**Who and why**
- A rental firm hires out robots to workshops for weeks at a time. Operators change often, and units get knocked.
- It wants 150 a year of one self-driving vehicle that carries its controls and a six-axis collaborative arm with a 3D camera and a two-finger gripper.

**Handling**
- 10 kg at the tool flange, camera and gripper included. Reach at least 1.05 m from the shoulder.
- Tool face to ISO 9409-1-50-4-M6.
- The gripper holds dry parts up to 3.5 kg, 15 to 90 mm wide.
- The deck carries 300 N.
- No wheel lifts with the load at full reach in any direction.
- No cable along the arm to snag on.

**Driving**
- 1 m/s; turns on the spot; climbs 5 % ramps and 8 mm sills.
- Sees people all round, and stops within 0.6 m of seeing them.
- Emergency stops at front and rear.

**Size and mass**
- At most 700 mm wide (800 mm doorways) and 1,100 mm long, arm folded.
- At most 250 kg, for the firm's lift tables.

**Energy**
- 4 h of mixed work; recharged in 2 h.
- Uses the firm's docks: two sprung blades, 5 mm high and 80 mm wide, 75 and 103 mm above the floor, 54.6 V, 30 A. Allow 15 mm of parking error either way.

**Environment and service**
- Indoors, dry, 5 to 35 °C, IP20. Some sites have oily parts.
- One person changes the battery on site in 15 minutes with hand tools.
- A damaged cover or a worn arm joint is replaced without scrapping its neighbours.

**Cost**
- At most €40,000 for parts and assembly, and €150,000 for tooling.

The designer's answer:

**1. Loads that the arm sets**

The links are 557 and 521 mm, then 106 mm to the flange's axis and 101 mm to its face. The flange's axis reaches 1,184 mm. The face lies at most 557 + 521 + √(106² + 101²) = 1,224 mm from the shoulder. With estimated link masses, 10 kg (98 N) asks:

- Shoulder: 98 × 1.224 = 120 N m, plus about 125 for the arm, makes 245 N m.
- Elbow: 98 × 0.667 = 65 N m, plus about 42, makes 107 N m.
- Wrist: 98 × 0.146 = 14 N m, plus about 4, makes 18 N m.

**2. Three joint sizes for six axes**

One size throughout would simplify spares, but three shoulder-size wrists add about 17 kg near the flange, or 190 N m. The shoulder would then need over 400 N m. Six different sizes would double the patterns and spares. I use three, each with a frameless motor, a 100:1 strain wave gear at 80 % efficiency, a crossed roller bearing and a spring-applied brake.

| Joint | Motor gives, N m | Gear, average / repeated peak | Drive peak |
|---|---|---|---|
| Base, shoulder | 3.5 × 80 = 280 | 281 / 433 | 330 |
| Elbow | 1.45 × 80 = 116 | 140 / 204 | 150 |
| Wrists | 0.44 × 80 = 35 | 51 / 70 | 55 |

The upper arm is a 108 × 4 mm aluminium tube. At 330 N m it sees 10 MPa, and about three times that at a dowel hole. Stiffness sets its size. The forearm's tube is 78 × 3 mm.

**3. Cables inside, and joints that come apart**

An outside hose would be simpler to replace, but it would snag. Power and bus run from drive board to drive board through hollow shafts with 22, 18 and 13 mm bores. Base, shoulder and elbow let loose cores twist. Each wrist has a slip ring. Links join by spigots and radial screws, under elastic bands except at the tool flange, so a joint can be changed whole.

**4. Where the arm stands**

The joints' offsets put the upper arm 172 mm beside the base axis. With a central foot, a load ahead would hang 164 mm off centre. I set the foot 155 mm off centre, and the flange then works 9 mm from the middle. It stands 296 mm behind the axle, which leaves the front deck free, and the 19 kg battery lies low at the front.

The price is a longer lever toward the arm's own side. A steel bar of 680 × 80 × 35 mm (15 kg) lies along the other side, 448 mm from the far casters' line, and gives back 66 N m. Widening to 700 mm would also help, but would cut the room in an 800 mm doorway from 102 to 50 mm a side.

**5. Turning on the spot, and keeping the tyres down**

Omnidirectional wheels need three or four motors and put small rollers on the sills. Two driven wheels amidships with four casters cost less. The plan is a circle of 473 mm radius, cut to 590 mm wide. A rectangle of that length and width would sweep 557 mm.

Rigidly mounted drive wheels could hang free on a sill. Sprung ones would let the body sway under the arm. Each drive wheel therefore shares a pivoted aluminium rocker with its front caster. The rocker swings ±3°, enough for about 11 mm under the tyres.

A free rocker would let the body nod: 3° moves a load 0.77 m ahead of the pivot by 40 mm. At standstill a caliper locks each rocker, holding 600 N × 0.312 m = 187 N m, and the casters lock too. The arm works only then.

A 250 kg vehicle on a 5 % ramp, with 2 % rolling drag, needs 172 N, or 6.4 N m a wheel. The gear motors give 24.

**6. Seeing all round**

One 270° scanner leaves a blind quarter. Two on opposite corners look out through a 47 mm slot between skirt and cabinet. Four 36 mm posts carry the cabinet across it. The wheel drive holds the vehicle to 1 m/s and brakes it at 1.5 m/s². With 0.1 s of response that takes 0.10 + 0.33 = 0.43 m and 0.77 s. The contactors drop after 0.8 s, when the vehicle stands.

**7. A frame for the arm, sheet for the rest**

A self-supporting cabinet would need thick walls around its door. A welded frame of 40 × 2 mm tube carries the arm through a 16 mm aluminium plate, and spacers keep the bolts from crushing the tubes. The four M8 foot bolts see about 330 / (2 × 0.076) = 2.2 kN each. The hood is then 1.5 mm steel with a 2 mm deck, and two bearers support the deck ahead of the arm.

**8. Dock, battery and gripper**

Two copper strips lie behind 114 × 7 mm slits, whose rounded ends let an 80 mm blade arrive nearly 16 mm off centre. The battery slides out forwards: three cover screws, four hatch screws, two plugs (light and charging) and two bolts. The bought gripper's fingers open to 108 mm and close to 8 mm.

**9. Processes that fit the tooling money**

- Joint housings, foot and elbow: sand-cast A356. Dies for five shapes would eat the tooling budget. Reducer, stator and rear bearing seats all open toward the output end, so they can be cut in line.
- Skirt covers: vacuum-formed ABS with 1.5° of draft. Front and rear share one tool; only the front gets slits.
- Joint caps: injection-moulded ABS, for their accurate screw wells. These take three simple moulds.
- Tub, brackets, hood, door: laser-cut steel, folded or rolled. Pivot seats are cut in line after welding, because welding moves them.
- Frame: sawn tube, welded.
- Rockers and tool bracket: milled aluminium. Flanges, tube ends and shafts: turned.
- Bought: reducers, motors, brakes, encoders, bearings, casters, gear motors, scanners, battery, controllers, camera, gripper.

**10. Order of assembly**

1. Weld and coat chassis, frame and hood.
2. Fit battery guides, scanners, rockers with their wheels, rocker brakes and casters.
3. Fit the wheel drive, top plate, posts and battery, then hatches and covers.
4. Put the wired electrical plate and arm plate on the frame. Lower the hood, add counterweight and floor, and bolt the cabinet to the posts from below.
5. Build each joint on the bench without its drive board.
6. Join the arm from the base outward, drawing the leads through. Bolt down the foot and set the arm in it.
7. Plug in the boards, close the caps, fit the tooling and calibrate.

**11. Check against the brief**

- 10 kg at the flange: with the load centred at the face, met by calculation at shoulder and wrists, 245 of 280 and 18 of 35 N m, but not shown at the elbow, 107 of 116. The elbow has only 8 % in hand, on estimated masses. It is at its limit once the load's centre lies 0.1 m beyond the face, and overloaded with camera and gripper on top of the 10 kg. It needs a stronger motor, for which its gear has room.
- Reach: met, 1,184 mm of 1,050.
- Tool face: met, four M6 on 50 mm, spigot 63 mm, recess 31.5 mm.
- Gripper: width met, 8 to 108 mm. Grip to be tested: 2 × 140 N × 0.3 friction, halved for safety, is 42 N or 4.3 kg. The gripper's brake closes on every grip and keeps it, as the drive's continuous 100 N gives only 3.1 kg. Oiled, at 0.12, it is 1.7 kg, so oily sites need other finger tips: 3.5 kg with the same safety asks a friction of 69 / 280 = 0.25. Their shape and facing have to be found by trial. Until then oily parts above 1.7 kg are missed, and the model has only the holes for such tips.
- Deck, 300 N: to be tested, above all at the unsupported nose.
- No wheel lifts: not shown. I estimate 150 N m in hand toward the arm's side, the weakest direction. If power fails as the arm sinks there, the shoulder's brake can put 350 / 0.8 = 438 N m on the vehicle, 193 above rest. A wheel could lift, so a heavier counterweight or softer braking must be worked out.
- No outside arm cable: met. Only short plugged leads show at the tool.
- Speed: met, 1 m/s, to which the wheel drive holds gear motors that could reach 1.18. Turning on the spot: met, by two driven wheels amidships.
- Ramps and sills: the rocker's travel suffices; climbing to be tested. From rest the rear casters ask about 510 N at a sill, a friction of 0.57 under the tyres; if those slip, the casters need larger wheels.
- Stopping: 0.43 m calculated, to be tested. At 210 kg, braking at 2 m/s² would need a friction of 420 / 900 = 0.47 under the tyres, and more downhill or on oil. At 1.5 m/s² it is 315 / 900 = 0.35 on the level and (315 + 103) / 900 = 0.46 down a 5 % ramp. Oily floors need a lower speed, set by braking tests.
- All-round view and two stop buttons: met; the scanners' common blind patch lies under the cabinet.
- Knocks: not shown; the stop buttons stand 32 mm proud and need guards.
- Size: met, 597 mm wide (of 700) over the side covers' screws and 976 mm long (of 1,100) over the stop buttons.
- Mass: the parts' sum is about 210 kg, under 250; to be weighed.
- Run time: 1,920 Wh at an assumed 350 W is 5.5 h, to be tested. Charging: 40 Ah at 30 A is 1.3 h plus taper, to be tested.
- Docks: not shown. Sideways the slits leave 0.9 mm beyond the 15, less 0.75 mm of play at the cover's screws, and up and down 1 mm. They must grow.
- IP20 and the 15-minute battery change: to be tested.
- 5 to 35 °C: not shown; heat in joints and cabinet has to be calculated.
- Replaceable covers and joints: met. Glued to the front cover, the light strip would be scrapped with it, and so would magnet strips on the side covers. The light strip therefore snaps between two thin nylon clips as long as its slit, which alone go with the cover. Two screws hold each side cover to its rail, which leaves their heads in view.
- Cost: not costed. Shared joint sizes, sand casting, sheet steel and the shared cover tool serve it. Quotes at 150 a year have to show both limits.

Two other trade-offs remain. The arm's travel limits are in software, with no hard stops. A fault there could crush a hand, and so could the arm within its limits. The arm controller is therefore bought with safety-rated limits of travel, speed and contact force, at a higher price. The need is still missed: both encoders of a joint report through one drive board, and a fault there could blind the controller. How each board can report through two independent channels has to be worked out. The model doesn't have that yet, and it holds up the release.

If power fails in mid-swing, a base brake like the shoulder's, with 350 N m, would exceed the roughly 290 N m of yaw that I estimate the tyres and casters hold. The vehicle could then shift, lose its position and hit someone. The base therefore has a weaker brake: 2 N m × 100 = 200 N m. The gear's friction can raise that to 200 / 0.8 = 250 N m, still under 290 but to be tested. This brake lets the arm swing on further and costs a spare of its own. In the shoulder, which asks 245 N m, it could let the arm sink, so it is painted blue, and spare base joints still need a label.

design.py (build123d, millimetres) builds the pieces and their assembly, and ends with product, the parts list, where each made piece names the folder of its shop programs. Part 1 of 5:

FILE: design.py
"""Mobile manipulator: differential-drive vehicle, control cabinet, six-axis 10 kg arm, camera and gripper."""
import functools
import math
from types import SimpleNamespace as Sizes

from build123d import *


# ---------------------------------------------------------------- standard parts and fits
PITCH = {3: 0.5, 4: 0.7, 5: 0.8, 6: 1, 8: 1.25, 10: 1.5, 12: 1.75}
CLEARANCE = {3: 3.4, 4: 4.5, 5: 5.5, 6: 6.6, 8: 9, 10: 11}
CAP_HEAD = {3: 5.5, 4: 7, 5: 8.5, 6: 10, 8: 13, 10: 16}  # ISO 4762
SUNK_HEAD = {3: 6.72, 4: 8.96, 5: 11.2, 6: 13.44}  # ISO 10642
BUTTON_HEAD = {3: (5.7, 1.65), 4: (7.6, 2.2), 5: (9.5, 2.75), 6: (10.5, 3.3)}  # ISO 7380
HEX_KEY = {3: 2.5, 4: 3, 5: 4, 6: 5, 8: 6, 10: 8}
NUT = {4: (7, 3.2), 5: (8, 4.7), 8: (13, 6.8), 10: (17, 8)}  # ISO 4032
SLIP, BOND, TIGHT, LEAD_IN = 0.04, 0.06, 0.04, 0.5  # on diameter: spigots, glued seats, press fits; entry chamfer
SNUG = 0.03  # on diameter: the encoders' seats, pressed or glued
TUBE_BOND = 0.3  # on diameter: glued laps in raw tube
EDGE_BREAK, SPIGOT_RELIEF = 0.3, 0.3  # on cut edges that a hand meets; a spigot with a shoulder ends this far off its socket's floor
HEAD_SINK, STRETCH = 0.4, 0.02  # radial screws lie this far under the band; the bands are this share under size

# ---------------------------------------------------------------- arm
BASE_X, BASE_Y, DECK_Z = 296, 155, 635
SHOULDER_HEIGHT, UPPER_ARM, FOREARM, FOREARM_BACK = 177, 557, 521, 114
TOOL_TURN, TOOL_FLANGE_D, TOOL_FLANGE_LENGTH = -13.5, 75, 46
SEAL_GAP, BAND_GAP = 3, 0.3

# Spigot joints between the links: bore and its play, the band's seat and outside, depth, radial screws
SHOULDER_SOCKET = Sizes(bore=118, play=0.1, seat=130, band=136, depth=18, screw=6, length=16, count=8, rim=12)
UPPER_SOCKET = Sizes(bore=94, play=SLIP, seat=104, band=108, depth=16, screw=5, length=16, count=6, rim=11)
ELBOW_SOCKET = Sizes(bore=98, play=SLIP, seat=108, band=112, depth=14, screw=5, length=16, count=6, rim=11)
FOREARM_SOCKET = Sizes(bore=76, play=SLIP, seat=86, band=91, depth=16, screw=5, length=16, count=6, rim=11)
WRIST_SOCKET = Sizes(bore=67, play=SLIP, seat=75, band=78, depth=10, screw=3, length=10, count=8, rim=7)

# The harness's plugs, small enough to pass the shafts' bores: how far each stands out of its socket, its middle over the board, and its cores
XT60 = Sizes(name="XT60", length=13, height=4.2, pitch=7.2, d=3.8)  # 30 A, 60 A peak, on 4 mm2
XT30 = Sizes(name="XT30", length=8, height=2.6, pitch=5, d=2.2)  # 15 A, on 1 mm2
SIGNAL_PLUG = Sizes(length=4, height=3, d=2.6)  # CLIK-Mate 1.5, four cores of 0.2 mm2

# Joint modules, named by their reducer's size. z runs from the output end to the cap, x along the side port.
LARGE = Sizes(size=32, barrel=134, cross=74, port=95, port_d=132, blend=8, top=147, edge=10, seam=(124, 141), cap_wall=2.5,
              socket=SHOULDER_SOCKET, output=SHOULDER_SOCKET, pillar_r=52, pillar_angles=(22, 112, 202, 292),
              # the inside of the shoulder modules
              reducer=124, race=98, race_width=22, flange=34, pilot=100, reducer_length=42, pitch=82, teeth=11, bolt=5, bolt_length=40, bolt_circle=113, bolts=16,
              out_pilot=44, out_bolt=8, out_length=20, out_circle=70, out_bolts=8, web=10, stator=94, stator_bore=58, winding=5, bulkhead=91,
              bearing=(35, 47, "6807"), shaft_bore=27, tube=(25, 22), guide=(32, "6705"), brake=74, pillars=(16, 6, 12), room=124, window=24, lead_hole=8, lead_angle=157, board=116,
              plugs=(XT60, XT60), side=-1, motor_socket=(48, 0), encoder_socket=25.5, lane=5.5)
MEDIUM = Sizes(size=25, barrel=112, cross=58, port=76, port_d=108, blend=3, top=120, edge=9, seam=(93, 113), cap_wall=2.5,
               socket=UPPER_SOCKET, output=ELBOW_SOCKET, pillar_r=42, pillar_angles=(90, 210, 330),
               # the inside of the elbow module
               reducer=102, race=80, race_width=17, flange=27, pilot=82, reducer_length=33, pitch=64, teeth=9, bolt=4, bolt_length=30, bolt_circle=93, bolts=12,
               out_pilot=38, out_bolt=6, out_length=16, out_circle=58, out_bolts=8, web=8, stator=76, stator_bore=46, winding=4, bulkhead=70,
               bearing=(30, 42, "6806"), shaft_bore=23, tube=(20, 18), guide=(27, "6704"), brake=60, pillars=(14, 6, 8), room=102, window=20, lead_hole=6, lead_angle=150, board=95,
               plugs=(XT60, XT30), side=1, motor_socket=(37.5, 0), encoder_socket=24, lane=4.75)
SMALL = Sizes(size=17, barrel=80, cross=52, port=51, port_d=78, blend=0, top=106, edge=13, seam=(68, 92), cap_wall=2,
              socket=WRIST_SOCKET, output=WRIST_SOCKET, pillar_r=26, pillar_angles=(90, 210, 330),
              # the inside of the wrist modules
              reducer=71, race=54, race_width=13, flange=20, pilot=57, reducer_length=25, pitch=44, teeth=7, bolt=3, bolt_length=22, bolt_circle=64, bolts=12,
              out_pilot=26, out_bolt=4, out_length=12, out_circle=39, out_bolts=6, web=6, stator=52, stator_bore=33, winding=3, bulkhead=56,
              bearing=(20, 32, "6804"), shaft_bore=16, tube=(15, 13), guide=(21, "6702"), brake=42, pillars=(12, 6, 10), room=72, window=16, lead_hole=4, lead_angle=150, board=66,
              plugs=(XT30, XT30), side=1, motor_socket=(25.6, 5), encoder_socket=20, lane=3)
RATIO, BEARING_WIDTH, BULKHEAD, PLATE_RIM, BRAKE_EAR, BOARD, SHAFT_FLAT = 100, 7, 9, 5, 3, 1.6, 0.8
REAR_SEAT, WAVE_WASHER = 7.5, 2  # the rear bearing's seat, and the preload washer in it as fitted (3 free)
RETAINER = Sizes(lip=1.5, skirt=13, gap=0.2, screw=3, length=10, screws=3, sink=0.2)  # clamps the front bearing's outer ring, which takes the wave generator's thrust both ways
GUIDE = Sizes(width=4, lip=0.6, wall=1, gap=0.5)  # the ball bearing that centres the encoder's reader on the cable tube, and the hub round it
SLIP_RING = Sizes(d=12.5, length=39, collar=0.6, shaft=5, cup=11, cup_depth=4, cup_bore=9.7, mouth=11.5)  # in each wrist's cable tube
GEAR_EFFICIENCY = 0.8
SEAL_LIP = Sizes(heel=1.2, root=1.2, tip=0.6, bent=0.5)  # bent that far aside it presses with 3 to 10 N, and drags under 0.3 N m
CAP_BEAD = (0.5, 3)  # round each cap's rim: how proud, how wide
OUTPUT_PROUD, OUT_PILOT_LENGTH, TUBE_SEAT, CLOCK_PIN = 1, 4, 7, 4
DIAMOND = Sizes(hole=3, tight=0.02, shank=6, head=4, play=0.02, land=1.2, angle=30)  # the clocking pin's head is relieved toward the pilot, so that it only sets the angle
for j in (LARGE, MEDIUM, SMALL):  # the stack's heights follow from the sizes above
    j.front_bearing = j.reducer_length + 2
    j.stack = (j.reducer_length + 11 + j.winding, j.bulkhead - 1.5 - j.winding)
    j.rear_bearing = j.bulkhead + REAR_SEAT - WAVE_WASHER - BEARING_WIDTH
    j.floor = j.bulkhead + BULKHEAD
    j.reader = j.floor + BRAKE_EAR + j.pillars[0]
    j.board_z = j.reader + BOARD + j.pillars[1]
    j.boss = j.board_z + BOARD + j.pillars[2]
    j.guide_hub = j.reader + BOARD - GUIDE.width - GUIDE.lip
    j.plate_boss = j.bearing[1] + 6
    j.bolt_seat = j.bolt + 0.5
    j.lead_r = j.stator / 2 - 1 - j.lead_hole / 2
    j.riser = (j.stator / 2 + 4 + j.room / 2) / 2  # where the cables climb from the port to the board
    j.slant = math.degrees(math.atan((j.seam[1] - j.seam[0]) / j.barrel))
    j.bolt_depth = j.bolt_length + j.bolt_seat - j.flange + 1.5

FOOT = Sizes(d=172, rim=14, seat=16, flare=62, bore=108, bolt=8, circle=152, angle=20, pin=6, pin_circle=140, pin_angle=65,
             height=SHOULDER_HEIGHT - LARGE.cross - SEAL_GAP)
UPPER_TUBE = Sizes(d=108, wall=4, root=134, step=SEAL_GAP, flare=38, lap=35, bore=92, collar=4, start=LARGE.port, end=UPPER_ARM - MEDIUM.port, near=SHOULDER_SOCKET, far=UPPER_SOCKET, pin_angle=135)
ELBOW_BRANCH, ELBOW_RISE = 82, FOREARM_BACK - MEDIUM.cross - SEAL_GAP
FOREARM_TUBE = Sizes(d=78, wall=3, root=90, step=0, flare=32, lap=30, bore=54, collar=4, start=ELBOW_BRANCH, end=FOREARM - SMALL.port, near=FOREARM_SOCKET, far=WRIST_SOCKET, pin_angle=45)
LAP_PIN = (5, 8)  # a flush dowel through each glued lap sets the link's two axes parallel and backs the glue up
LAP_GAP = 0.5  # the dowels alone set a link's length: the tube's sawn ends stand this far off the shoulders, and glue fills the gap
ELBOW_PIVOT = (74, 2)  # the elbow's round sections fan about this point of its XZ plane
ELBOW_ROWS = [(0, 17.5, 130.5, 28, 120), (30, 15, 123, 31, 115), (60, 10, 107, 26, 99), (90, 5.5, 96.5, 16, 86)]  # angle; outside from, to; inside from, to

# Tool face to ISO 9409-1-50-4-M6. The tooling's x runs from the camera to the gripper, z = 0 is that face.
TOOL_FACE = Sizes(spigot=63, spigot_length=4, recess=31.5, recess_depth=6.2, circle=50, bolt=6, pin=6, pin_angle=90, floor=14, hole=16)
TOOL_SOCKET = Sizes(flat=34.5, width=16, x=8, z=24)  # two M8 sockets on a flat of the flange: eight poles for the camera, four for the gripper, so that neither plug fits the other
M8 = Sizes(d=8, pitch=1, stud=6, collar=(10, 3), nose=7, nut=(10, 3.5, 14), body=9, axis=19, tail=18)  # IEC 61076-2-104 socket and angled plug
BRACKET = Sizes(x=(-50, 83), width=68, thick=12, pad_x=38, pad=26, spigot=4, end_screw_y=22, end_thread=11)
BRACKET_POCKETS = Sizes(slot=(-44, 32, 20), slot_depth=9, pad=(44, 78, 38), pad_depth=22, corner=6.5)  # from x, to x, width; they lighten it
GRIPPER = Sizes(x=63, thick=40, width=136, height=100, holes=(28, 52), jaw_y=58, jaw=(22, 14, 12), stroke=50, finger_screw=12, seam=(11, 0.6), socket_z=-48)
PINION = Sizes(d=12, height=4, shaft=5, rack=72)  # turns between the jaws' racks
FINGER = Sizes(length=98, root=(22, 6), heel=12, blade=9, thick=8, tip=6, step=40, hole_z=(-58, -89))
CAMERA = Sizes(thick=48, width=140, height=119, top=4, holes=(44, 60), holes_z=-62, lid=6, seam=0.6, lid_screws=(36, 122), window=(56, 7), window_z=-35, edge=3, panel=96, socket_z=(-48, -90))
CAMERA_PLATE = Sizes(thick=8, height=118, window=(86, 30), screw_y=22)
LAMP = Sizes(d=70, height=11, holder=76, thick=5, screw_y=20)

# ---------------------------------------------------------------- cabinet
PLAN_R, HALF_WIDTH, REAR_X, CORNER_R, BEND_LAND = 473, 295, 439, 30, 2
CABINET_Z, SHELL, DECK, FLOOR, FLOOR_GAP = 255, 1.5, 2, 2, 1
DOOR = Sizes(width=548, height=311, z=438.5, gap=2, flange=22, rings=(28, 55, 83), ring_holes=16, hole=5, lock_x=246, hinge=(-261, -284))
HINGE_LUG = Sizes(width=44, depth=20, thick=6, washer=1.6, shoulder=5, play=0.8)
KEEPER = Sizes(x=276, side=20, wall=1.5, length=160)
LOCK = Sizes(d=19, bezel=24, flats=16, square=6, cam=2, reach=34, play=0.8)
STOP_Z, STOP_HOLE, STOP_KEYWAY = 584, 22.3, (3.2, 13)  # 22 mm device to IEC 60947-5-1, keyed against the twist that releases it
REAR_STOP = Sizes(y=-40, z=550)  # a second one over the operator's buttons
DECK_HOLE = Sizes(at=(277, 0), d=40)
FAN = Sizes(y=70, z=470, side=92, thick=25, holes=82.5, guard=2, rings=((14, 6), (25, 12), (36, 18)), vent=8)
ANTENNA = Sizes(y=100, z=550, hole=12.2)
BUTTONS = Sizes(y={"Reset button": -100, "Power button": -50, "Brake selector": 50, "Release button": 100}, z=380, depth=30)  # in the rear wall
TUBE, TUBE_WALL, RAIL_Y, STRUT, CROSS_RAIL, PORTAL_X, TIE_X = 40, 2, 160, 280, 430, (-330, 190, 385), (-330, 385)  # cabinet frame
ARM_PLATE = Sizes(x=(170, 405), y=(-215, 250), thick=16, corner=45, bolt_y=(-110, 60, 200), cable_hole=60)
BEARER = Sizes(x=(-340, 160), width=90, bolt_x=(-240, 100), stud_x=(-280, 60), stud_y=195)
PANEL = Sizes(x=(-305, 165), width=500, thick=4, screw_x=(-295, 155), screw_y=RAIL_Y)  # electrical plate
POST = Sizes(x=230, d=36, bolt=10, spigot=20, spigots=(5, 1.9))  # its spigots locate it in the top plate, and the cabinet on it
# The arm stands off centre; a bar along the other side keeps all wheels down when the shoulder stops at full reach
COUNTERWEIGHT = Sizes(x=(-300, 380), width=80, height=35, bolt_x=(-280, 0, 280), bolt=8, thread=14, access=15)
FLOOR_SCREW_X = (-120, 330)
SPACER = Sizes(d=16, bore=11, hole=16.2, length=TUBE - TUBE_WALL)  # keeps the bolts from crushing the rails
SLEEVE = Sizes(at=(110, 70), d=56, bore=46, collar=64)  # cable way across the scanner slot
RAIL_Z = CABINET_Z + FLOOR + TUBE / 2
TOP_RAIL_Z = RAIL_Z + TUBE + STRUT
PANEL_Z = RAIL_Z + TUBE / 2 + PANEL.thick

# Bought electrical units: length, width, height and place
ARM_CONTROLLER = Sizes(size=(240, 130, 110), at=(-70, 175))
COMPUTER = Sizes(size=(200, 120, 60), at=(-170, 20))
ROUTER = Sizes(size=(60, 70, 30), at=(112, 210))
SPEAKER = Sizes(size=(70, 36, 70), at=(0, -226))
WHEEL_DRIVE = Sizes(size=(110, 150, 50), at=(240, 0))
GYRO = Sizes(size=(40, 40, 22), at=(360, 0))
DIN_RAIL = Sizes(x=(-285, 163), y=-105, width=35, height=7.5, screw_x=(-278, 156))  # EN 60715 top hat
RAIL_UNITS = {"Breaker": (-250, 36, 72), "Contactor": (-207, 45, 86), "Second contactor": (-160, 45, 86), "Precharge relay": (-124, 22.5, 86), "Terminal block": (-85, 52, 48),
              "Converter 24 V": (-33, 40, 110), "Converter 12 V": (11, 32, 100), "Safety controller": (69, 68, 112), "Brake chopper": (125, 36, 112)}  # x, width, height
END_BRACKET = Sizes(x=(-272, 147), width=8, height=30)
RAIL_UNIT_DEPTH, CASE_EAR = 84, 7
POWER_BOARD = Sizes(size=(130, 64), at=(30, -10), holes=(120, 54), pillar=8, pitch=21, row=21)

# ---------------------------------------------------------------- vehicle
SKIRT = Sizes(r=468, corner=60, bottom=30, seam_x=295, wall=3, edge=8, draft=1.5, end_shoulder=(190, 22), side_shoulder=(177, 42), rim_y=200,
              nose_x=457, nose_z=(122, 160), scallop=(275, 150, 110), scallop_depth=8, screw_in=12, end_screw_y=(-110, 0, 110), side_screw_x=(-260, -60, 60, 260))
PANEL_SEAM = Sizes(z=40, half=283, corner=15, width=2, depth=1)  # the lower edge of each side panel
COVER_WASHER = (4.3, 10, 0, 1.2)  # rubber, so that the covers can grow with heat
LIGHT_SLIT, CONTACT_SLIT, CONTACT_Z = Sizes(z=173, length=340, width=6), Sizes(length=114, width=7), (75, 103)
SCANNER = Sizes(at=(-341, -226), d=80, height=95, holes=(30, 50), notch_angle=16)
TUB = Sizes(length=811, half=135, flange=178, bottom=30, top=198, thick=5, bend=6, window=(84, 122), sill=118, screw_x=(-160, 40, 160), bulkhead_x=(-55, 55))
HATCH = Sizes(x=(TUB.length + TUB.thick) / 2, z=(45, 187), screw_z=(70, 165), slot=4)  # lies flat on each end of the tub; its slots take up the scatter of the tub's bends
HATCH_LUG = Sizes(width=20, z=(58, 177), thick=6)  # welded outside the tub, flush with its ends
GROMMET = Sizes(x=190, z=165, hole=22, bore=17, lip=28)  # lets the scanners' cables through the tub's walls
TOP_PLATE = Sizes(half=(317, 222), thick=6, corner=45)
CASTER = Sizes(at=(320, 228), wheel=75, width=26, height=95, trail=22, plate=(88, 72), holes=(70, 54), magnet=(36, 36), hole=38)  # its magnet holds the lock of wheel and swivel open
CASTER_BRACKET = Sizes(width=116, reach=266, top=145, thick=6, bend=8)  # carries a rear caster
SCANNER_BRACKET = Sizes(width=48, reach=262, bottom=112, top=156, thick=4, bend=4, screw_x=13, screw_z=124)
WHEEL = Sizes(d=150, width=44, y=257, tread=10, boss=36, boss_y=(231, 257), rim=6, holes=(25, 80, 6), shaft=16, key=(5, 20))
GEARMOTOR = Sizes(face=217, gearbox=62, gearbox_length=78, motor=60, length=188, pilot=40, circle=52, bolt=5)
# Each rocker is a bogie: it shares its side's load between drive wheel and front caster, so that no spring lifts the chassis and the tyre stays down on ramps and sills
ROCKER = Sizes(pivot_x=-116, stop_x=116, nose_x=-245, y=(189, 229), hub=40, middle=84, taper=80, corner=2, bush=22, pin=16, seat=45, bolt_x=(-230, -180), stop_pin=(16, 60))
# While the vehicle stands, a spring-applied caliper grips a vane on each rocker, so that the chassis rests on all four casters
ROCKER_BRAKE = Sizes(x=196, magnet=50, width=40, jaw=12, bridge=(13, 30), back=14, play=0.3, holes=26, screw=6, thread=13)
VANE = Sizes(thick=4, half=((58, 19), (132, 19), (138, 9.5), (152, 9.5), (178, 27), (206, 27)), corner=3, screw_x=(70, 92), screw=6, thread=14)  # its neck passes the skirt's stay
CASTER_ARM = Sizes(thick=12, heel_x=-165, bolt=8, corner=6)
PIVOT = Sizes(boss=40, spigot=24, flange=2.4, bush_flange=30, bush_length=15, play=0.2, shoulder=60, seat=15)
PIVOT_BRACKET = Sizes(width=100, web=175, z=(36, 150), thick=5, bend=6, hole=40.3, stay_x=28, stay_z=46)  # the front one braces the pivot, the rear one's hole stops the rocker
SKIRT_RAIL = Sizes(length=500, height=20, thick=7, stay=5, cover_x=(-200, 200))  # holds a side cover, and keeps it off its wheel
BATTERY = Sizes(size=(310, 235, 150), at=(-231, 0), stud=(6, 3.5), well=(40, 200, 120), well_z=110, handle=14, handle_z=135)
BATTERY_GUIDE = Sizes(x=(-355, -85), z=108, height=20, thick=12, lead_in=60, screw_x=(-290, -190))
CHARGE_PLUG = Sizes(size=(16, 30, 26), z=89)  # stands on the side of the well in the battery's front
BATTERY_PLUG = Sizes(y=63, flange=(60, 60, 4), nose=(44, 22), entry=8, screw_y=20, screw_z=113)
CONTACT_BLOCK = Sizes(width=150, z=(61, 117), bolt_y=40, screw_y=64, strip=(142, 16, 3), lead_y=18, washer=(5.3, 15, 1.2), counterbore=16)
AXLE_Z = WHEEL.d / 2
TOP_Z = TUB.top + TOP_PLATE.thick
ROCKER_Y = sum(ROCKER.y) / 2
SWING = round(math.degrees(math.asin((PIVOT_BRACKET.hole - ROCKER.stop_pin[0]) / 2 / (ROCKER.stop_x - ROCKER.pivot_x))), 1)
LID_Z = TOP_Z + SKIRT.wall + 0.6  # the covers' top, at their inner rim

BOTTOM = (Align.CENTER, Align.CENTER, Align.MIN)
TOP = (Align.CENTER, Align.CENTER, Align.MAX)


# ================================================================ helpers
def polar(radius, angle, z=0.0):
    return (radius * math.cos(math.radians(angle)), radius * math.sin(math.radians(angle)), z)


def circle_of(diameter, count, z=0.0, start=None):
    """Points of a bolt circle; without a start it straddles the x axis."""
    start = 180 / count if start is None else start
    return [polar(diameter / 2, start + k * 360 / count, z) for k in range(count)]


def corners(dx, dy, z=0.0, at=(0, 0)):
    return [(at[0] + sx * dx / 2, at[1] + sy * dy / 2, z) for sx in (-1, 1) for sy in (-1, 1)]


def frame(origin, z, x=None):
    return (Plane(origin, x_dir=x, z_dir=z) if x else Plane(origin, z_dir=z)).location


def outline(profile):
    """A turned profile's corners as (diameter, z, radius of the arc that leads there), with its chamfers worked in.
    A corner is (diameter, z), (diameter, z, chamfer) or (diameter, z, chamfer, radius)."""
    points = []
    for k, (d, z, *more) in enumerate(profile):
        if more and more[0]:
            for other in (profile[k - 1], profile[(k + 1) % len(profile)]):
                run = math.hypot((other[0] - d) / 2, other[1] - z)
                points.append((d + (other[0] - d) * more[0] / run, z + (other[1] - z) * more[0] / run, 0))
        else:
            points.append((d, z, more[1] if len(more) > 1 else 0))
    return points


def section(profile):
    """The half section of a turned piece, on the XZ plane."""
    points = outline(profile)
    with BuildSketch(Plane.XZ) as half:
        with BuildLine():
            for (d0, z0, _), (d1, z1, radius) in zip(points, points[1:] + points[:1]):
                if radius:
                    RadiusArc((d0 / 2, z0), (d1 / 2, z1), radius)
                else:
                    Line((d0 / 2, z0), (d1 / 2, z1))
        make_face()
    return half.sketch


def ring(inside, outside, z0, z1, chamfer=0):
    edge = chamfer if inside else 0
    return [(inside, z0, edge), (outside, z0, chamfer), (outside, z1, chamfer), (inside, z1, edge)]


def turned(profile):
    with BuildPart() as part:
        revolve(section(profile), Axis.Z)
    return part.part


def round_edges(shape, d):
    return shape.edges().filter_by(GeomType.CIRCLE).filter_by(lambda edge: edge.is_closed and abs(2 * edge.radius - d) < 0.01)


def bent(points, thick, radius, plane):
    """The section of a bent sheet, from the corners of its middle line and its inside radius."""
    with BuildSketch(plane) as strip:
        with BuildLine():
            FilletPolyline(*points, radius=radius + thick / 2)
        trace(line_width=thick)
    return strip.sketch


def tapped(d, depth, through=False):
    """The room of a tapped hole, mouth at the origin and running to -z; a blind one is drilled three pitches deeper."""
    if through:
        return turned(ring(0, d, -depth, 0))
    core, bottom = d - PITCH[d], -depth - 3 * PITCH[d]
    return turned([(0, 0), (0, bottom - 0.3 * core), (core, bottom), (core, -depth), (d, -depth), (d, 0)])


def sunk(d, depth):
    """The room of a countersunk screw whose head is level with the origin."""
    head, hole = SUNK_HEAD[d], CLEARANCE[d]
    return turned([(0, 1), (0, -depth), (hole, -depth), (hole, (hole - head) / 2), (head + 2, 1)])


def radial(socket, radius):
    """Where a socket's screws stand: the socket's mouth is at z = 0 and opens toward +z."""
    return [frame(p, (p[0], p[1], 0), (0, 0, 1)) for p in circle_of(2 * radius, socket.count, -socket.depth / 2)]


def socket_screws(socket):
    return radial(socket, socket.seat / 2 - HEAD_SINK)


def socket_room(socket):
    """What is cut from a socket: bore with lead-in, the band's seat and the screw holes."""
    with BuildPart() as room:
        revolve(section([(0, 0), (0, -socket.depth), (socket.bore, -socket.depth), (socket.bore, -LEAD_IN), (socket.bore + 2 * LEAD_IN, 0)]), Axis.Z)
        revolve(section(ring(socket.seat, socket.seat + 17, -socket.depth, 0)), Axis.Z)
        with Locations(*socket_screws(socket)):
            add(sunk(socket.screw, (socket.seat - socket.bore) / 2 + 1))
    return room.part


def spigot_threads(socket, wall):
    """The tapped holes of the spigot that stands in that socket."""
    with BuildPart() as holes:
        with Locations(*radial(socket, socket.bore / 2 + 1)):
            Cylinder(socket.screw / 2, wall + 2, align=TOP)
    return holes.part


FLIP = Rot(180, 0, 0)


# ================================================================ joint modules
def port_frame(j):
    return frame((j.port, 0, j.cross), (1, 0, 0), (0, 0, 1))


def seam_plane(j):
    return Plane((0, 0, sum(j.seam) / 2), x_dir=(0, 1, 0), z_dir=(-math.sin(math.radians(j.slant)), 0, math.cos(math.radians(j.slant))))


def pillar_points(j, z):
    return [polar(j.pillar_r, angle, z) for angle in j.pillar_angles]


def clock_point(j, z):
    return polar(j.out_circle / 2, 0, z)


@functools.cache
def housing_skin(barrel, cross, port, port_d, blend, z0, z1):
    """The T of barrel and side port."""
    with BuildPart() as skin:
        with Locations(Location((0, 0, z0), (0, 0, 180))):
            Cylinder(barrel / 2, z1 - z0, align=BOTTOM)
        with Locations(frame((0, 0, cross), (1, 0, 0), (0, 1, 0))):
            Cylinder(port_d / 2, port, align=BOTTOM)
        if blend:
            fillet(skin.edges().filter_by(GeomType.BSPLINE), blend)
    return skin.part


def housing_bore(j):
    """Reducer recess, pilot, stator seat, rear bearing seat and the room under the cap."""
    recess, seat, shoulder = j.reducer + 1, j.bearing[1], j.bulkhead + REAR_SEAT
    return [(0, 0), (recess + 2 * LEAD_IN, 0), (recess, LEAD_IN), (recess, j.flange), (j.pilot, j.flange, LEAD_IN), (j.pilot, j.reducer_length + PLATE_RIM),
            (j.stator, j.reducer_length + PLATE_RIM, LEAD_IN), (j.stator, j.stack[1]), (j.stator - 2, j.stack[1]), (j.stator - 2, j.bulkhead), (seat, j.bulkhead, LEAD_IN),
            (seat, shoulder), (seat - 4, shoulder), (seat - 4, j.floor), (j.room, j.floor), (j.room, j.top), (0, j.top)]


def port_room(j, reach):
    """The cored room of the side port up to x = reach, and the cable window that leads from it under the cap."""
    with BuildPart() as room:
        with Locations(frame((j.barrel / 6, 0, j.cross), (1, 0, 0), (0, 1, 0))):
            Cylinder(j.socket.bore / 2 - 4, reach - j.barrel / 6, align=BOTTOM)
        with Locations(Rot(0, 0, 180)):
            Cylinder(j.room / 2 + 3.8, j.top, align=BOTTOM, mode=Mode.SUBTRACT)
        low, high = j.cross - j.window / 2, j.floor + j.window * 0.75
        with BuildSketch(Plane.YZ.offset(j.stator / 2 + 4)):
            with Locations((0, (low + high) / 2)):
                RectangleRounded(j.window, high - low, 5)
        extrude(amount=reach - j.stator / 2 - 4)
    return room.part


def make_housing(j):
    with BuildPart() as housing:
        add(housing_skin(j.barrel, j.cross, j.port, j.port_d, j.blend, -10, j.top + 10))
        split(bisect_by=Plane.XY, keep=Keep.TOP)
        split(bisect_by=seam_plane(j), keep=Keep.BOTTOM)
        revolve(section(housing_bore(j)), Axis.Z, mode=Mode.SUBTRACT)
        add(port_room(j, j.port), mode=Mode.SUBTRACT)
        with Locations(port_frame(j)):
            add(socket_room(j.socket), mode=Mode.SUBTRACT)
        with Locations(*[Pos(p) * FLIP for p in circle_of(j.bolt_circle, j.bolts, j.flange)]):
            add(tapped(j.bolt, j.bolt_depth), mode=Mode.SUBTRACT)
        with Locations(*pillar_points(j, j.floor)):
            add(tapped(3, 6), mode=Mode.SUBTRACT)
        with Locations(polar(j.lead_r, j.lead_angle, j.floor)):
            Cylinder(j.lead_hole / 2, BULKHEAD, align=TOP, mode=Mode.SUBTRACT)
    return housing.part


def cap_skin(j, inset):
    """The cap's dome, or the room in it; its wall leans 1 degree for the mould."""
    low = j.seam[0] - 2
    lean = (j.top - inset - low) * math.tan(math.radians(1))
    with BuildPart() as dome:
        revolve(section([(0, low), (j.barrel + 0.4 - 2 * inset, low), (j.barrel + 0.4 - 2 * (inset + lean), j.top - inset), (0, j.top - inset)]), Axis.Z)
        fillet(dome.edges().group_by(Axis.Z)[-1], j.edge - inset)
    return dome.part


CAP_WELL, CAP_BOSS_WALL, CAP_ROOT = 6.4, 1.2, 0.5


def cap_room(j):
    """The room in the cap, round the bosses of its screws."""
    with BuildPart() as room:
        add(cap_skin(j, j.cap_wall))
        with Locations(*pillar_points(j, j.boss)):
            Cone(CAP_WELL / 2 + CAP_BOSS_WALL, CAP_WELL / 2 + CAP_BOSS_WALL + 0.15, j.top - j.boss, align=BOTTOM, mode=Mode.SUBTRACT)
        at_boss = lambda edge: min(math.dist(tuple(edge.center())[:2], p[:2]) for p in pillar_points(j, 0)) < CAP_WELL
        fillet([e for e in room.edges() if at_boss(e) and e.bounding_box().min.Z > j.boss + 1 and e.bounding_box().diagonal < 2.5 * CAP_WELL], CAP_ROOT)
    return room.part


def cap_wells(j):
    with BuildPart() as wells:
        with Locations(*pillar_points(j, j.boss)):
            add(turned([(0, 0), (CLEARANCE[3] - 0.1, 0), (CLEARANCE[3], 2), (CAP_WELL, 2), (CAP_WELL + 0.3, j.top - j.boss + 1), (0, j.top - j.boss + 1)]))
    return wells.part


def beaded_cap_skin(j):
    with BuildPart() as dome:
        add(cap_skin(j, -CAP_BEAD[0]))
        split(bisect_by=seam_plane(j).offset(CAP_BEAD[1]), keep=Keep.BOTTOM)
        add(cap_skin(j, 0))
    return dome.part


def make_cap(j):
    with BuildPart() as cap:
        add(beaded_cap_skin(j))
        add(cap_room(j), mode=Mode.SUBTRACT)
        add(cap_wells(j), mode=Mode.SUBTRACT)
        split(bisect_by=seam_plane(j), keep=Keep.TOP)
    return cap.part


def output_frame(j):
    """The mouth of the socket that the joint's output stands in."""
    return Pos(0, 0, -SEAL_GAP)


def output_flange_profile(j):
    s, face = j.output, -OUTPUT_PROUD
    end, hollow, pilot_top = -SEAL_GAP - s.depth, s.bore - 2 * s.rim, face + OUT_PILOT_LENGTH
    return [(j.tube[1], face - j.web, 1), (hollow, face - j.web), (hollow, end, LEAD_IN), (s.bore - s.play, end, LEAD_IN), (s.bore - s.play, face, LEAD_IN), (j.out_pilot - SLIP, face),
            (j.out_pilot - SLIP, pilot_top, LEAD_IN), (j.tube[0] - TIGHT, pilot_top, LEAD_IN), (j.tube[0] - TIGHT, pilot_top - TUBE_SEAT), (j.tube[1], pilot_top - TUBE_SEAT)]


def make_output_flange(j):
    with BuildPart() as flange:
        revolve(section(output_flange_profile(j)), Axis.Z)
        with Locations(*circle_of(j.out_circle, j.out_bolts, -OUTPUT_PROUD)):
            Hole(CLEARANCE[j.out_bolt] / 2, j.web)
        with Locations(clock_point(j, -OUTPUT_PROUD)):
            Hole(DIAMOND.hole / 2, j.web)
        with Locations(output_frame(j)):
            add(spigot_threads(j.output, j.output.rim), mode=Mode.SUBTRACT)
    return flange.part


def make_clocking_pin():
    """Its round shank is pressed into the output flange until the head seats; the head's two lands face along y."""
    p, shank, head = DIAMOND, DIAMOND.hole + DIAMOND.tight, CLOCK_PIN - DIAMOND.play
    with BuildPart() as pin:
        revolve(section([(0, 0), (shank, 0, 0.4), (shank, p.shank), (head, p.shank), (head, p.shank + p.head, 0.4), (0, p.shank + p.head)]), Axis.Z)
        with BuildSketch(Plane.XY.offset(p.shank)):
            Circle(CLOCK_PIN)
            half = p.land / 2 + math.sqrt(head ** 2 - p.land ** 2) / 2 * math.tan(math.radians(p.angle))
            tip = half / math.tan(math.radians(p.angle))
            Polygon((half, 0), (0, tip), (-half, 0), (0, -tip), align=None, mode=Mode.SUBTRACT)
        extrude(amount=p.head, mode=Mode.SUBTRACT)
    return pin.part


def shaft_ends(j):
    return j.reducer_length - j.teeth - 1, j.guide_hub - GUIDE.gap


def rotor_shaft_profile(j):
    d, (z0, z1), shoulder = j.bearing[0], shaft_ends(j), j.front_bearing + BEARING_WIDTH
    return [(j.shaft_bore, z0, 0.3), (d, z0, LEAD_IN), (d, shoulder), (d + 3, shoulder), (d + 3, shoulder + 1), (d + 6, shoulder + 1), (d + 6, j.stack[0]), (d + 3, j.stack[0]),
            (d + 3, j.rear_bearing, 0.3), (d, j.rear_bearing), (d, z1, LEAD_IN), (j.shaft_bore, z1, 0.3)]


def shaft_flats(j):
    """The flats that key wave generator and brake disc: from z, to z."""
    return [(shaft_ends(j)[0], j.reducer_length + 0.5), (j.floor - 0.5, shaft_ends(j)[1])]


def make_rotor_shaft(j):
    with BuildPart() as shaft:
        revolve(section(rotor_shaft_profile(j)), Axis.Z)
        for z0, z1 in shaft_flats(j):
            with Locations((j.bearing[0] / 2 - SHAFT_FLAT, 0, z0)):
                Box(2, j.bearing[0], z1 - z0, align=(Align.MIN, Align.CENTER, Align.MIN), mode=Mode.SUBTRACT)
    return shaft.part


def plate_face(j):
    return j.reducer_length + 0.1  # shut in by the circular spline


def bearing_plate_profile(j):
    z0, z1, seat = plate_face(j), j.front_bearing + BEARING_WIDTH - RETAINER.gap, j.bearing[1]
    return [(seat - 4, z0), (j.pilot + TIGHT, z0, 0.3), (j.pilot + TIGHT, j.reducer_length + PLATE_RIM, LEAD_IN), (j.plate_boss, j.reducer_length + PLATE_RIM), (j.plate_boss, z1, LEAD_IN),
            (seat, z1, LEAD_IN), (seat, j.front_bearing), (seat - 4, j.front_bearing)]


def retainer_screws(j, z):
    return circle_of(j.plate_boss + RETAINER.skirt / 2, RETAINER.screws, z)


def make_bearing_plate(j):
    with BuildPart() as plate:
        revolve(section(bearing_plate_profile(j)), Axis.Z)
        with Locations(*[Pos(p) * FLIP for p in retainer_screws(j, plate_face(j) + RETAINER.sink)]):
            add(sunk(RETAINER.screw, PLATE_RIM), mode=Mode.SUBTRACT)
    return plate.part


def retainer_ends(j):
    return j.reducer_length + PLATE_RIM + RETAINER.gap, j.front_bearing + BEARING_WIDTH + RETAINER.lip


def retainer_profile(j):
    (z0, z1), inside, outside, lip = retainer_ends(j), j.plate_boss + 0.1, j.plate_boss + RETAINER.skirt, j.bearing[1] - 4
    return [(inside, z0, 0.3), (outside, z0, 0.3), (outside, z1, 0.3), (lip, z1), (lip, z1 - RETAINER.lip), (inside, z1 - RETAINER.lip)]


def make_bearing_retainer(j):
    with BuildPart() as retainer:
        revolve(section(retainer_profile(j)), Axis.Z)
        with Locations(*retainer_screws(j, retainer_ends(j)[1])):
            Hole(RETAINER.screw / 2)
    return retainer.part


def cable_tube_ends(j):
    return OUT_PILOT_LENGTH - OUTPUT_PROUD - TUBE_SEAT, j.reader + 5


def cable_tube_profile(j):
    """Hardened and ground: the shaft seal's lip runs on it, and it carries the guide bearing."""
    (z0, z1), (outside, bore) = cable_tube_ends(j), j.tube
    return [(bore, z0), (outside, z0, 0.3), (outside, z1, 0.3), (bore, z1)]


def make_cable_tube(j):
    with BuildPart() as tube:
        revolve(section(cable_tube_profile(j)), Axis.Z)
    return tube.part


def board_bore(j):
    return j.tube[1] + 1


SOCKET_PEG, NOTCH, BEND = 4.6, 7, 3.2  # Micro-Fit 3.0's peg behind its mouth; the boards' cable notch inside the riser; a cable's bend, in diameters


def riser_lane(j, lane):
    """Four cables climb side by side: 1.5 and 0.5 are the power cores' lanes, -0.5 the signals' and -1.5 the camera's."""
    return j.riser, j.side * lane * j.window / 5


def board_sockets(j):
    """Each socket's mouth, with x the way its cable leaves. The harness's four lie on top of the board, a plug and a bend away from riser or shaft; the other three lie under it."""
    facing = lambda spot, heading, plug: Location((*spot, 0), (0, 0, heading)) * Pos(-plug.length - BEND * plug.d, 0)
    trailing = lambda radius, angle: Rot(0, 0, angle) * Location((radius, 0, 0), (0, 0, -90))
    before, after = j.pillar_angles[-3:-1]
    return {"port": facing(riser_lane(j, 1), -40 * j.side, j.plugs[0]), "port signals": facing(riser_lane(j, -0.5), 0, SIGNAL_PLUG),
            "shaft": facing((0, 0), 0, j.plugs[1]), "shaft signals": facing((j.lane, 0), 70, SIGNAL_PLUG) * Pos(2 * (SMALL.lane - j.lane), 0),
            "motor": trailing(j.motor_socket[0], after + 60) * Pos(j.motor_socket[1], 0), "brake": trailing(j.board / 2 - 6, before + 28), "encoder": trailing(j.encoder_socket, 140)}


def make_drive_board(j):
    with BuildPart() as board:
        with BuildSketch():
            Circle(j.board / 2)
            Circle(board_bore(j) / 2, mode=Mode.SUBTRACT)
            with Locations(*pillar_points(j, 0)):
                Circle(1.6, mode=Mode.SUBTRACT)
            with Locations(board_sockets(j)["motor"] * Pos(-SOCKET_PEG, 0)):
                Circle(1.5, mode=Mode.SUBTRACT)
            with Locations((j.riser - NOTCH, 0)):
                RectangleRounded(2 * NOTCH, j.window + 2, 2, align=(Align.MIN, Align.CENTER), mode=Mode.SUBTRACT)
        extrude(amount=BOARD)
    return board.part


def band_profile(socket, over):
    """over: how far the band reaches past the socket's mouth."""
    grip = round(socket.seat * (1 - STRETCH) - 0.1, 1)
    return [(grip, -socket.depth), (socket.band, -socket.depth, 0.4), (socket.band, over, 0.4), *[(socket.seat, over), (socket.seat, 0)] * bool(over), (grip, 0)]


BAND_OVER = SEAL_GAP - BAND_GAP


def make_band(socket, over=0):
    with BuildPart() as band:
        revolve(section(band_profile(socket, over)), Axis.Z)
    return band.part


# ---------------------------------------------------------------- bought parts of a joint
def roller_track(j, d):
    """The crossed rollers' vee, from its lower to its upper edge."""
    middle, half = j.race_width / 2 + 1, j.race_width / 6
    return [(d, middle - half), (d + 2 * half, middle), (d, middle + half)]


def make_outer_race(j):
    with BuildPart() as race:
        revolve(section([(j.reducer, j.race_width), (j.reducer, 0), (j.race + 0.1, 0), *roller_track(j, j.race + 0.1), (j.race + 0.1, j.race_width)]), Axis.Z)
        with Locations(*[Pos(p) * FLIP for p in circle_of(j.bolt_circle, j.bolts)]):
            CounterBoreHole(CLEARANCE[j.bolt] / 2, CAP_HEAD[j.bolt] / 2 + 0.25, j.bolt_seat)
    return race.part


def out_thread(j):
    return j.out_length - j.web + 2


def make_inner_race(j):
    with BuildPart() as race:
        revolve(section([(j.out_pilot, j.race_width - 2), (j.out_pilot, -OUTPUT_PROUD, LEAD_IN), (j.race, -OUTPUT_PROUD), *roller_track(j, j.race), (j.race, j.race_width - 2)]), Axis.Z)
        with Locations(*circle_of(j.out_circle, j.out_bolts, -OUTPUT_PROUD)):
            Cylinder(j.out_bolt / 2, out_thread(j), align=BOTTOM, mode=Mode.SUBTRACT)
        with Locations(clock_point(j, -OUTPUT_PROUD)):
            Cylinder(CLOCK_PIN / 2, CLOCK_PIN + 1, align=BOTTOM, mode=Mode.SUBTRACT)
    return race.part


def make_circular_spline(j):
    teeth = j.reducer_length - j.teeth
    with BuildPart() as spline:
        revolve(section([(j.pitch + 6, j.race_width), (j.reducer, j.race_width), (j.reducer, j.flange, LEAD_IN), (j.pilot - 0.02, j.flange), (j.pilot - 0.02, j.reducer_length, LEAD_IN),
                         (j.pitch + 0.2, j.reducer_length), (j.pitch + 0.2, teeth), (j.pitch + 6, teeth)]), Axis.Z)
        with Locations(*circle_of(j.bolt_circle, j.bolts, j.flange)):
            Hole(CLEARANCE[j.bolt] / 2, j.flange)
    return spline.part


def make_flexspline(j):
    base, mouth = j.race_width - 2, j.reducer_length - 0.5
    with BuildPart() as cup:
        revolve(section([(j.tube[0] + 1, base), (j.pitch, base, LEAD_IN), (j.pitch, mouth), (j.pitch - 1.6, mouth), (j.pitch - 1.6, base + 1.2), (j.pitch * 0.7, base + 1.2),
                         (j.pitch * 0.7, base + 4), (j.tube[0] + 1, base + 4)]), Axis.Z)
    return cup.part


def keyed_bore(j, z0, z1):
    """The room of the rotor shaft's flatted end."""
    with BuildPart() as bore:
        with BuildSketch(Plane.XY.offset(z0)):
            Circle((j.bearing[0] + SLIP) / 2)
            with Locations((j.bearing[0] / 2 - SHAFT_FLAT + SLIP, 0)):
                Rectangle(2, j.bearing[0], align=(Align.MIN, Align.CENTER), mode=Mode.SUBTRACT)
        extrude(amount=z1 - z0)
    return bore.part


def make_wave_generator(j):
    """Its hub abuts the front bearing's inner ring."""
    (z0, z1), d = shaft_flats(j)[0], j.bearing[0]
    with BuildPart() as cam:
        revolve(section([(0, z0), (j.pitch * 0.75, z0), (j.pitch * 0.75, z0 + 1.5), (j.pitch - 1.8, z0 + 1.5), (j.pitch - 1.8, z1 - 1.5), (d + 3, z1 - 1.5), (d + 3, j.front_bearing),
                         (d + SLIP, j.front_bearing), (d + SLIP, z1), (0, z1)]), Axis.Z)
        add(keyed_bore(j, z0, z1), mode=Mode.SUBTRACT)
    return cam.part


def make_stator(j):
    (z0, z1), inside, outside = j.stack, j.stator_bore + 2, j.stator - 4
    with BuildPart() as stator:
        revolve(section(ring(j.stator_bore, j.stator - BOND, z0, z1)), Axis.Z)
        revolve(section(ring(inside, outside, z0 - j.winding, z1 + j.winding, 1)), Axis.Z)
    return stator.part


def make_magnet_ring(j):
    with BuildPart() as magnets:
        revolve(section(ring(j.bearing[0] + 3 + BOND, j.stator_bore - 1, *j.stack, 0.3)), Axis.Z)
    return magnets.part


def make_bearing_ring(bore, outside, wide, outer):
    rim, ball = 0.32 * (outside - bore), (outside - bore) / 4
    land, face = bore + rim + 0.1 * outer, outside - rim
    balls = [(land, (wide - ball) / 2), (land + ball, wide / 2), (land, (wide + ball) / 2)]
    with BuildPart() as race:
        revolve(section([(land, 0.3), (face, 0.3), (face, 0), (outside, 0, 0.3), (outside, wide, 0.3), (face, wide), (face, wide - 0.3), (land, wide - 0.3), *balls[::-1]]
                        if outer else [(bore, 0, 0.3), (land, 0), *balls, (land, wide), (bore, wide, 0.3)]), Axis.Z)
    return race.part


def make_rotor_bearing_ring(j, outer):
    return make_bearing_ring(*j.bearing[:2], BEARING_WIDTH, outer)


def make_guide_bearing_ring(j, outer):
    return make_bearing_ring(j.tube[0], j.guide[0], GUIDE.width, outer)


def make_wave_washer(j):
    with BuildPart() as washer:
        revolve(section(ring(j.bearing[1] - 5, j.bearing[1] - 0.4, 0, WAVE_WASHER)), Axis.Z)
    return washer.part


def eared(j, diameter, bore, z):
    """A ring with an ear for each pillar."""
    with BuildSketch(Plane.XY.offset(z)) as plate:
        Circle(diameter / 2)
        for angle in j.pillar_angles:
            with Locations(Rot(0, 0, angle) * Pos(j.pillar_r / 2, 0)):
                SlotCenterToCenter(j.pillar_r, 8)
        Circle(bore / 2, mode=Mode.SUBTRACT)
        with Locations(*pillar_points(j, 0)):
            Circle(1.6, mode=Mode.SUBTRACT)
    return plate.sketch


def make_brake(j):
    bore, disc = j.bearing[0] + 7, j.floor + BRAKE_EAR
    with BuildPart() as brake:
        extrude(eared(j, j.brake, bore, j.floor), BRAKE_EAR)
        revolve(section([(j.brake - 5, disc), (j.brake, disc), (j.brake, j.reader - 4.5, LEAD_IN), (bore, j.reader - 4.5), (bore, disc + 2.4), (j.brake - 5, disc + 2.4)]), Axis.Z)
    return brake.part


def make_brake_disc(j):
    z0, disc, hub = j.floor - 0.5, j.floor + BRAKE_EAR + 0.2, j.bearing[0] + 6
    with BuildPart() as rotor:
        revolve(section([(0, z0), (hub, z0), (hub, disc), (j.brake - 6, disc), (j.brake - 6, disc + 2), (hub, disc + 2), (hub, j.reader - 7), (0, j.reader - 7)]), Axis.Z)
        add(keyed_bore(j, z0, j.reader), mode=Mode.SUBTRACT)
    return rotor.part


def make_encoder_reader(j):
    """Its bearing centres it on the cable tube before the pillars clamp its ears."""
    seat, hub, top = j.guide[0] - SNUG, j.guide[0] + 2 * GUIDE.wall, j.reader + BOARD
    with BuildPart() as reader:
        extrude(eared(j, j.bearing[0] + 18, hub, j.reader), BOARD)
        revolve(section([(seat - 1.8, j.guide_hub), (hub, j.guide_hub), (hub, top), (seat, top, 0.3), (seat, top - GUIDE.width), (seat - 1.8, top - GUIDE.width)]), Axis.Z)
    return reader.part


def make_motor_encoder_ring(j):
    """Cupped round the reader's hub."""
    d, end, cup, track = j.bearing[0], shaft_ends(j)[1], j.guide[0] + 2 * (GUIDE.wall + GUIDE.gap), j.reader - GUIDE.gap
    with BuildPart() as scale_ring:
        revolve(section([(0, j.reader - 7), (d + 6, j.reader - 7), (d + 6, j.reader - 4), (d + 14, j.reader - 4, 0.3), (d + 14, track, 0.3), (cup, track), (cup, end), (0, end)]), Axis.Z)
        add(keyed_bore(j, j.reader - 7, end), mode=Mode.SUBTRACT)
    return scale_ring.part


def make_output_encoder_ring(j):
    """Glued on the ground tube, against the guide bearing's inner ring; its fixed run-out is calibrated against the motor's encoder."""
    d, seat, top = j.tube[0] + SNUG, j.reader + BOARD, cable_tube_ends(j)[1]
    with BuildPart() as scale_ring:
        revolve(section([(d, seat), (d + 1.8, seat), (d + 1.8, seat + GUIDE.gap), (d + 14, seat + GUIDE.gap, 0.3), (d + 14, top, 0.3), (d, top, 0.3)]), Axis.Z)
    return scale_ring.part


def slip_ring_ends(j):
    """Where the leads of its case and of its rotor begin."""
    top = cable_tube_ends(j)[1]
    return top + SLIP_RING.collar - SLIP_RING.length, top - SLIP_RING.cup_depth + 1.5


def make_slip_ring_case(j):
    """Bedded in silicone in the cable tube's mouth, it turns with the output."""
    r, low, top = SLIP_RING, slip_ring_ends(j)[0], cable_tube_ends(j)[1]
    with BuildPart() as case:
        revolve(section([(0, low), (r.d, low, LEAD_IN), (r.d, top), (j.tube[0], top), (j.tube[0], top + r.collar), (r.cup + 0.1, top + r.collar), (r.cup + 0.1, top - r.cup_depth),
                         (r.shaft + 0.05, top - r.cup_depth), (r.shaft + 0.05, low + 5), (0, low + 5)]), Axis.Z)
    return case.part


def make_slip_ring_rotor(j):
    """Its soft sleeve stands in the drive board's bore, which keeps it from turning."""
    r, (low, floor), top, sleeve = SLIP_RING, slip_ring_ends(j), cable_tube_ends(j)[1], board_bore(j) + 0.3
    with BuildPart() as rotor:
        revolve(section([(0, low + 5.1), (r.shaft, low + 5.1), (r.shaft, top - r.cup_depth + 0.1), (r.cup, top - r.cup_depth + 0.1), (r.cup, top + 1), (sleeve, top + 1),
                         (sleeve, j.board_z + BOARD, 0.3), (r.mouth, j.board_z + BOARD), (r.cup_bore, top + 1), (r.cup_bore, floor), (0, floor)]), Axis.Z)
    return rotor.part


def make_shaft_seal(j):
    """Comes in the wave generator's nose and runs on the cable tube: it keeps the grease out of the hollow rotor shaft, and so off brake and encoder."""
    z, lip = shaft_ends(j)[0], j.tube[0] - 0.3
    with BuildPart() as seal:
        revolve(section([(lip, z - 1.6), (j.bearing[0] + 6, z - 1.6), (j.bearing[0] + 6, z), (j.tube[0] + 3, z), (lip, z - 1)]), Axis.Z)
    return seal.part


def seal_profile(j):
    """From the bore's top corner round the underside to the lip's outermost corner, then back over the top."""
    s, lip = j.output, SEAL_LIP
    grip, heel, tip = s.bore - 1.3, s.bore + 2 * lip.heel, s.band if j is SMALL else s.seat - 1.2
    return [(grip, -0.2), (grip, -SEAL_GAP), (heel + 0.4, -SEAL_GAP), (tip, lip.bent - lip.tip), (tip - 2 * lip.tip, lip.bent), (heel, lip.root - SEAL_GAP), (heel, -0.2)]


def make_seal(j):
    """A moulded V-ring, whose thin lip slants out to the housing's face: no stock ring is thin enough for the gap."""
    with BuildPart() as seal:
        revolve(section(seal_profile(j)), Axis.Z)
    return seal.part


def make_shaft_grommet(j):
    """Lines a mouth of the cable way; its lip stands on z = 0."""
    hole = j.tube[1]
    with BuildPart() as grommet:
        revolve(section([(hole - 1.5, -3), (hole + 0.3, -3, 0.3), (hole + 0.3, 0), (hole + 5, 0), (hole + 5, 1.5), (hole - 1.5, 1.5, 0.6)]), Axis.Z)
    return grommet.part


def pillar_thread(length):
    return min(length - 1, 7)

def make_pillar(length, stud=6, d=3, across=5, depth=None):
    with BuildPart() as pillar:
        with BuildSketch():
            RegularPolygon(across / 2, 6, major_radius=False)
        extrude(amount=length)
        Cylinder(d / 2, stud, align=TOP)
        with Locations((0, 0, length)):
            Hole(d / 2, depth or pillar_thread(length))
    return pillar.part


# ================================================================ links
def foot_profile():
    s, z = SHOULDER_SOCKET, FOOT.height
    return [(FOOT.bore, 0, 1), (FOOT.d, 0, LEAD_IN), (FOOT.d, FOOT.rim), (LARGE.barrel, FOOT.flare, 0, 72), (LARGE.barrel, z - s.depth), (s.seat, z - s.depth), (s.seat, z, 0.3),
            (s.bore, z, LEAD_IN), (s.bore, z - s.depth), (FOOT.bore, z - s.depth)]


FOOT_BOLTS, FOOT_PINS = circle_of(FOOT.circle, 4, 0, FOOT.angle), circle_of(FOOT.pin_circle, 2, 0, FOOT.pin_angle)
FOOT_COUNTERBORE, FOOT_PIN_DEPTH = 14, 8
FOOT_SLOT = Sizes(length=8, play=0.02)  # the second pin stands in a slot that points at the first, so that it only sets the angle


def make_foot():
    with BuildPart() as foot:
        revolve(section(foot_profile()), Axis.Z)
        with Locations((0, 0, FOOT.height)):
            with Locations(*socket_screws(SHOULDER_SOCKET)):
                add(sunk(SHOULDER_SOCKET.screw, 7), mode=Mode.SUBTRACT)
        with Locations(*[(x, y, FOOT.flare) for x, y, _ in FOOT_BOLTS]):
            CounterBoreHole(CLEARANCE[FOOT.bolt] / 2, FOOT_COUNTERBORE / 2, FOOT.flare - FOOT.seat, FOOT.flare)
        with Locations(FOOT_PINS[0]):
            Cylinder(FOOT.pin / 2, FOOT_PIN_DEPTH, align=BOTTOM, mode=Mode.SUBTRACT)
        with BuildSketch():
            with Locations(FOOT_PINS[1]):
                SlotOverall(FOOT_SLOT.length, FOOT.pin + FOOT_SLOT.play, rotation=FOOT.pin_angle)
        extrude(amount=FOOT_PIN_DEPTH, mode=Mode.SUBTRACT)
    return foot.part


def tube_root_profile(t):
    """z = 0 is the mouth of the socket that the root stands in."""
    s, spigot, neck = t.near, t.d - 2 * t.wall - TUBE_BOND, t.step + t.flare
    fall = (t.root - t.d) / 2
    step, end = [(s.seat, 0), (s.seat, t.step)] if t.step else [], SPIGOT_RELIEF - s.depth
    return [(t.bore, end, 1), (s.bore - s.play, end, LEAD_IN), (s.bore - s.play, 0), *step, (t.root, t.step, EDGE_BREAK), (t.root, t.step + 4),
            (t.d, neck - EDGE_BREAK, 0, round(((t.flare - 4) ** 2 + fall ** 2) / (2 * fall)) + 5), (t.d - 2 * EDGE_BREAK, neck), (spigot, neck), (spigot, neck + t.lap, 1), (t.bore, neck + t.lap, 1)]


def lap_pins(t):
    """The two dowels of a link, on the tube's outside, in the tube's coordinates."""
    return [frame(polar(t.d / 2, t.pin_angle, z), polar(1, t.pin_angle)) for z in (t.lap / 2, tube_length(t) - t.lap / 2)]


def tube_on_root(t):
    return Pos(0, 0, t.step + t.flare + LAP_GAP)


def tube_on_plug(t):
    return Location((0, 0, t.collar + LAP_GAP + tube_length(t)), (180, 0, 0))


def make_tube_root(t):
    with BuildPart() as root:
        revolve(section(tube_root_profile(t)), Axis.Z)
        add(spigot_threads(t.near, (t.near.bore - t.bore) / 2), mode=Mode.SUBTRACT)
        with Locations(tube_on_root(t) * lap_pins(t)[0]):
            Hole(LAP_PIN[0] / 2, t.d / 2)
    return root.part


def tube_plug_profile(t):
    s, spigot = t.far, t.d - 2 * t.wall - TUBE_BOND
    bore, end = s.bore - 2 * s.rim, SPIGOT_RELIEF - s.depth
    return [(bore, end, 1), (s.bore - s.play, end, LEAD_IN), (s.bore - s.play, 0), (t.d, 0, EDGE_BREAK), (t.d, t.collar, EDGE_BREAK), (spigot, t.collar), (spigot, t.collar + t.lap, 1),
            (spigot - 8, t.collar + t.lap, LEAD_IN), (spigot - 8, t.collar), (bore, t.collar, 1)]


def make_tube_plug(t):
    with BuildPart() as plug:
        revolve(section(tube_plug_profile(t)), Axis.Z)
        add(spigot_threads(t.far, t.far.rim), mode=Mode.SUBTRACT)
        with Locations(tube_on_plug(t) * lap_pins(t)[1]):
            Hole(LAP_PIN[0] / 2, t.d / 2)
    return plug.part


def tube_length(t):
    return t.end - t.start - t.step - t.flare - t.collar - 2 * LAP_GAP


def make_arm_tube(t):
    with BuildPart() as tube:
        revolve(section(ring(t.d - 2 * t.wall, t.d, 0, tube_length(t), EDGE_BREAK)), Axis.Z)
        with Locations(*lap_pins(t)):
            Hole(LAP_PIN[0] / 2, t.wall + 1)
    return tube.part


ELBOW_MOUTH, ELBOW_PORT = FLIP, frame((ELBOW_BRANCH, 0, ELBOW_RISE), (1, 0, 0), (0, 0, 1))


def elbow_skin(inside, beyond):
    """The elbow's outside or its cored room, carried on straight past both sockets' mouths."""
    rounds = []
    for angle, *reach in ELBOW_ROWS:
        near, far = reach[2:] if inside else reach[:2]
        across, middle = Vector(-math.cos(math.radians(angle)), 0, math.sin(math.radians(angle))), (near + far) / 2
        plane = Plane(Vector(ELBOW_PIVOT[0], 0, ELBOW_PIVOT[1]) + across * middle, x_dir=-across, z_dir=(across.Z, 0, -across.X))
        rounds.append(Face(Wire.make_circle((far - near) / 2, plane)))
    with BuildPart() as skin:
        loft(rounds)
        extrude(rounds[0], ELBOW_PIVOT[1] + beyond, dir=(0, 0, -1))
        extrude(rounds[-1], ELBOW_BRANCH - ELBOW_PIVOT[0] + beyond, dir=(1, 0, 0))
    return skin.part


def make_elbow():
    with BuildPart() as elbow:
        add(elbow_skin(False, 0))
        add(elbow_skin(True, 1), mode=Mode.SUBTRACT)
        for place, socket in ((ELBOW_MOUTH, ELBOW_SOCKET), (ELBOW_PORT, FOREARM_SOCKET)):
            with Locations(place):
                add(socket_room(socket), mode=Mode.SUBTRACT)
    return elbow.part


# ================================================================ tooling
TOOL_BOLTS, TOOL_PIN = circle_of(TOOL_FACE.circle, 4), polar(TOOL_FACE.circle / 2, TOOL_FACE.pin_angle)
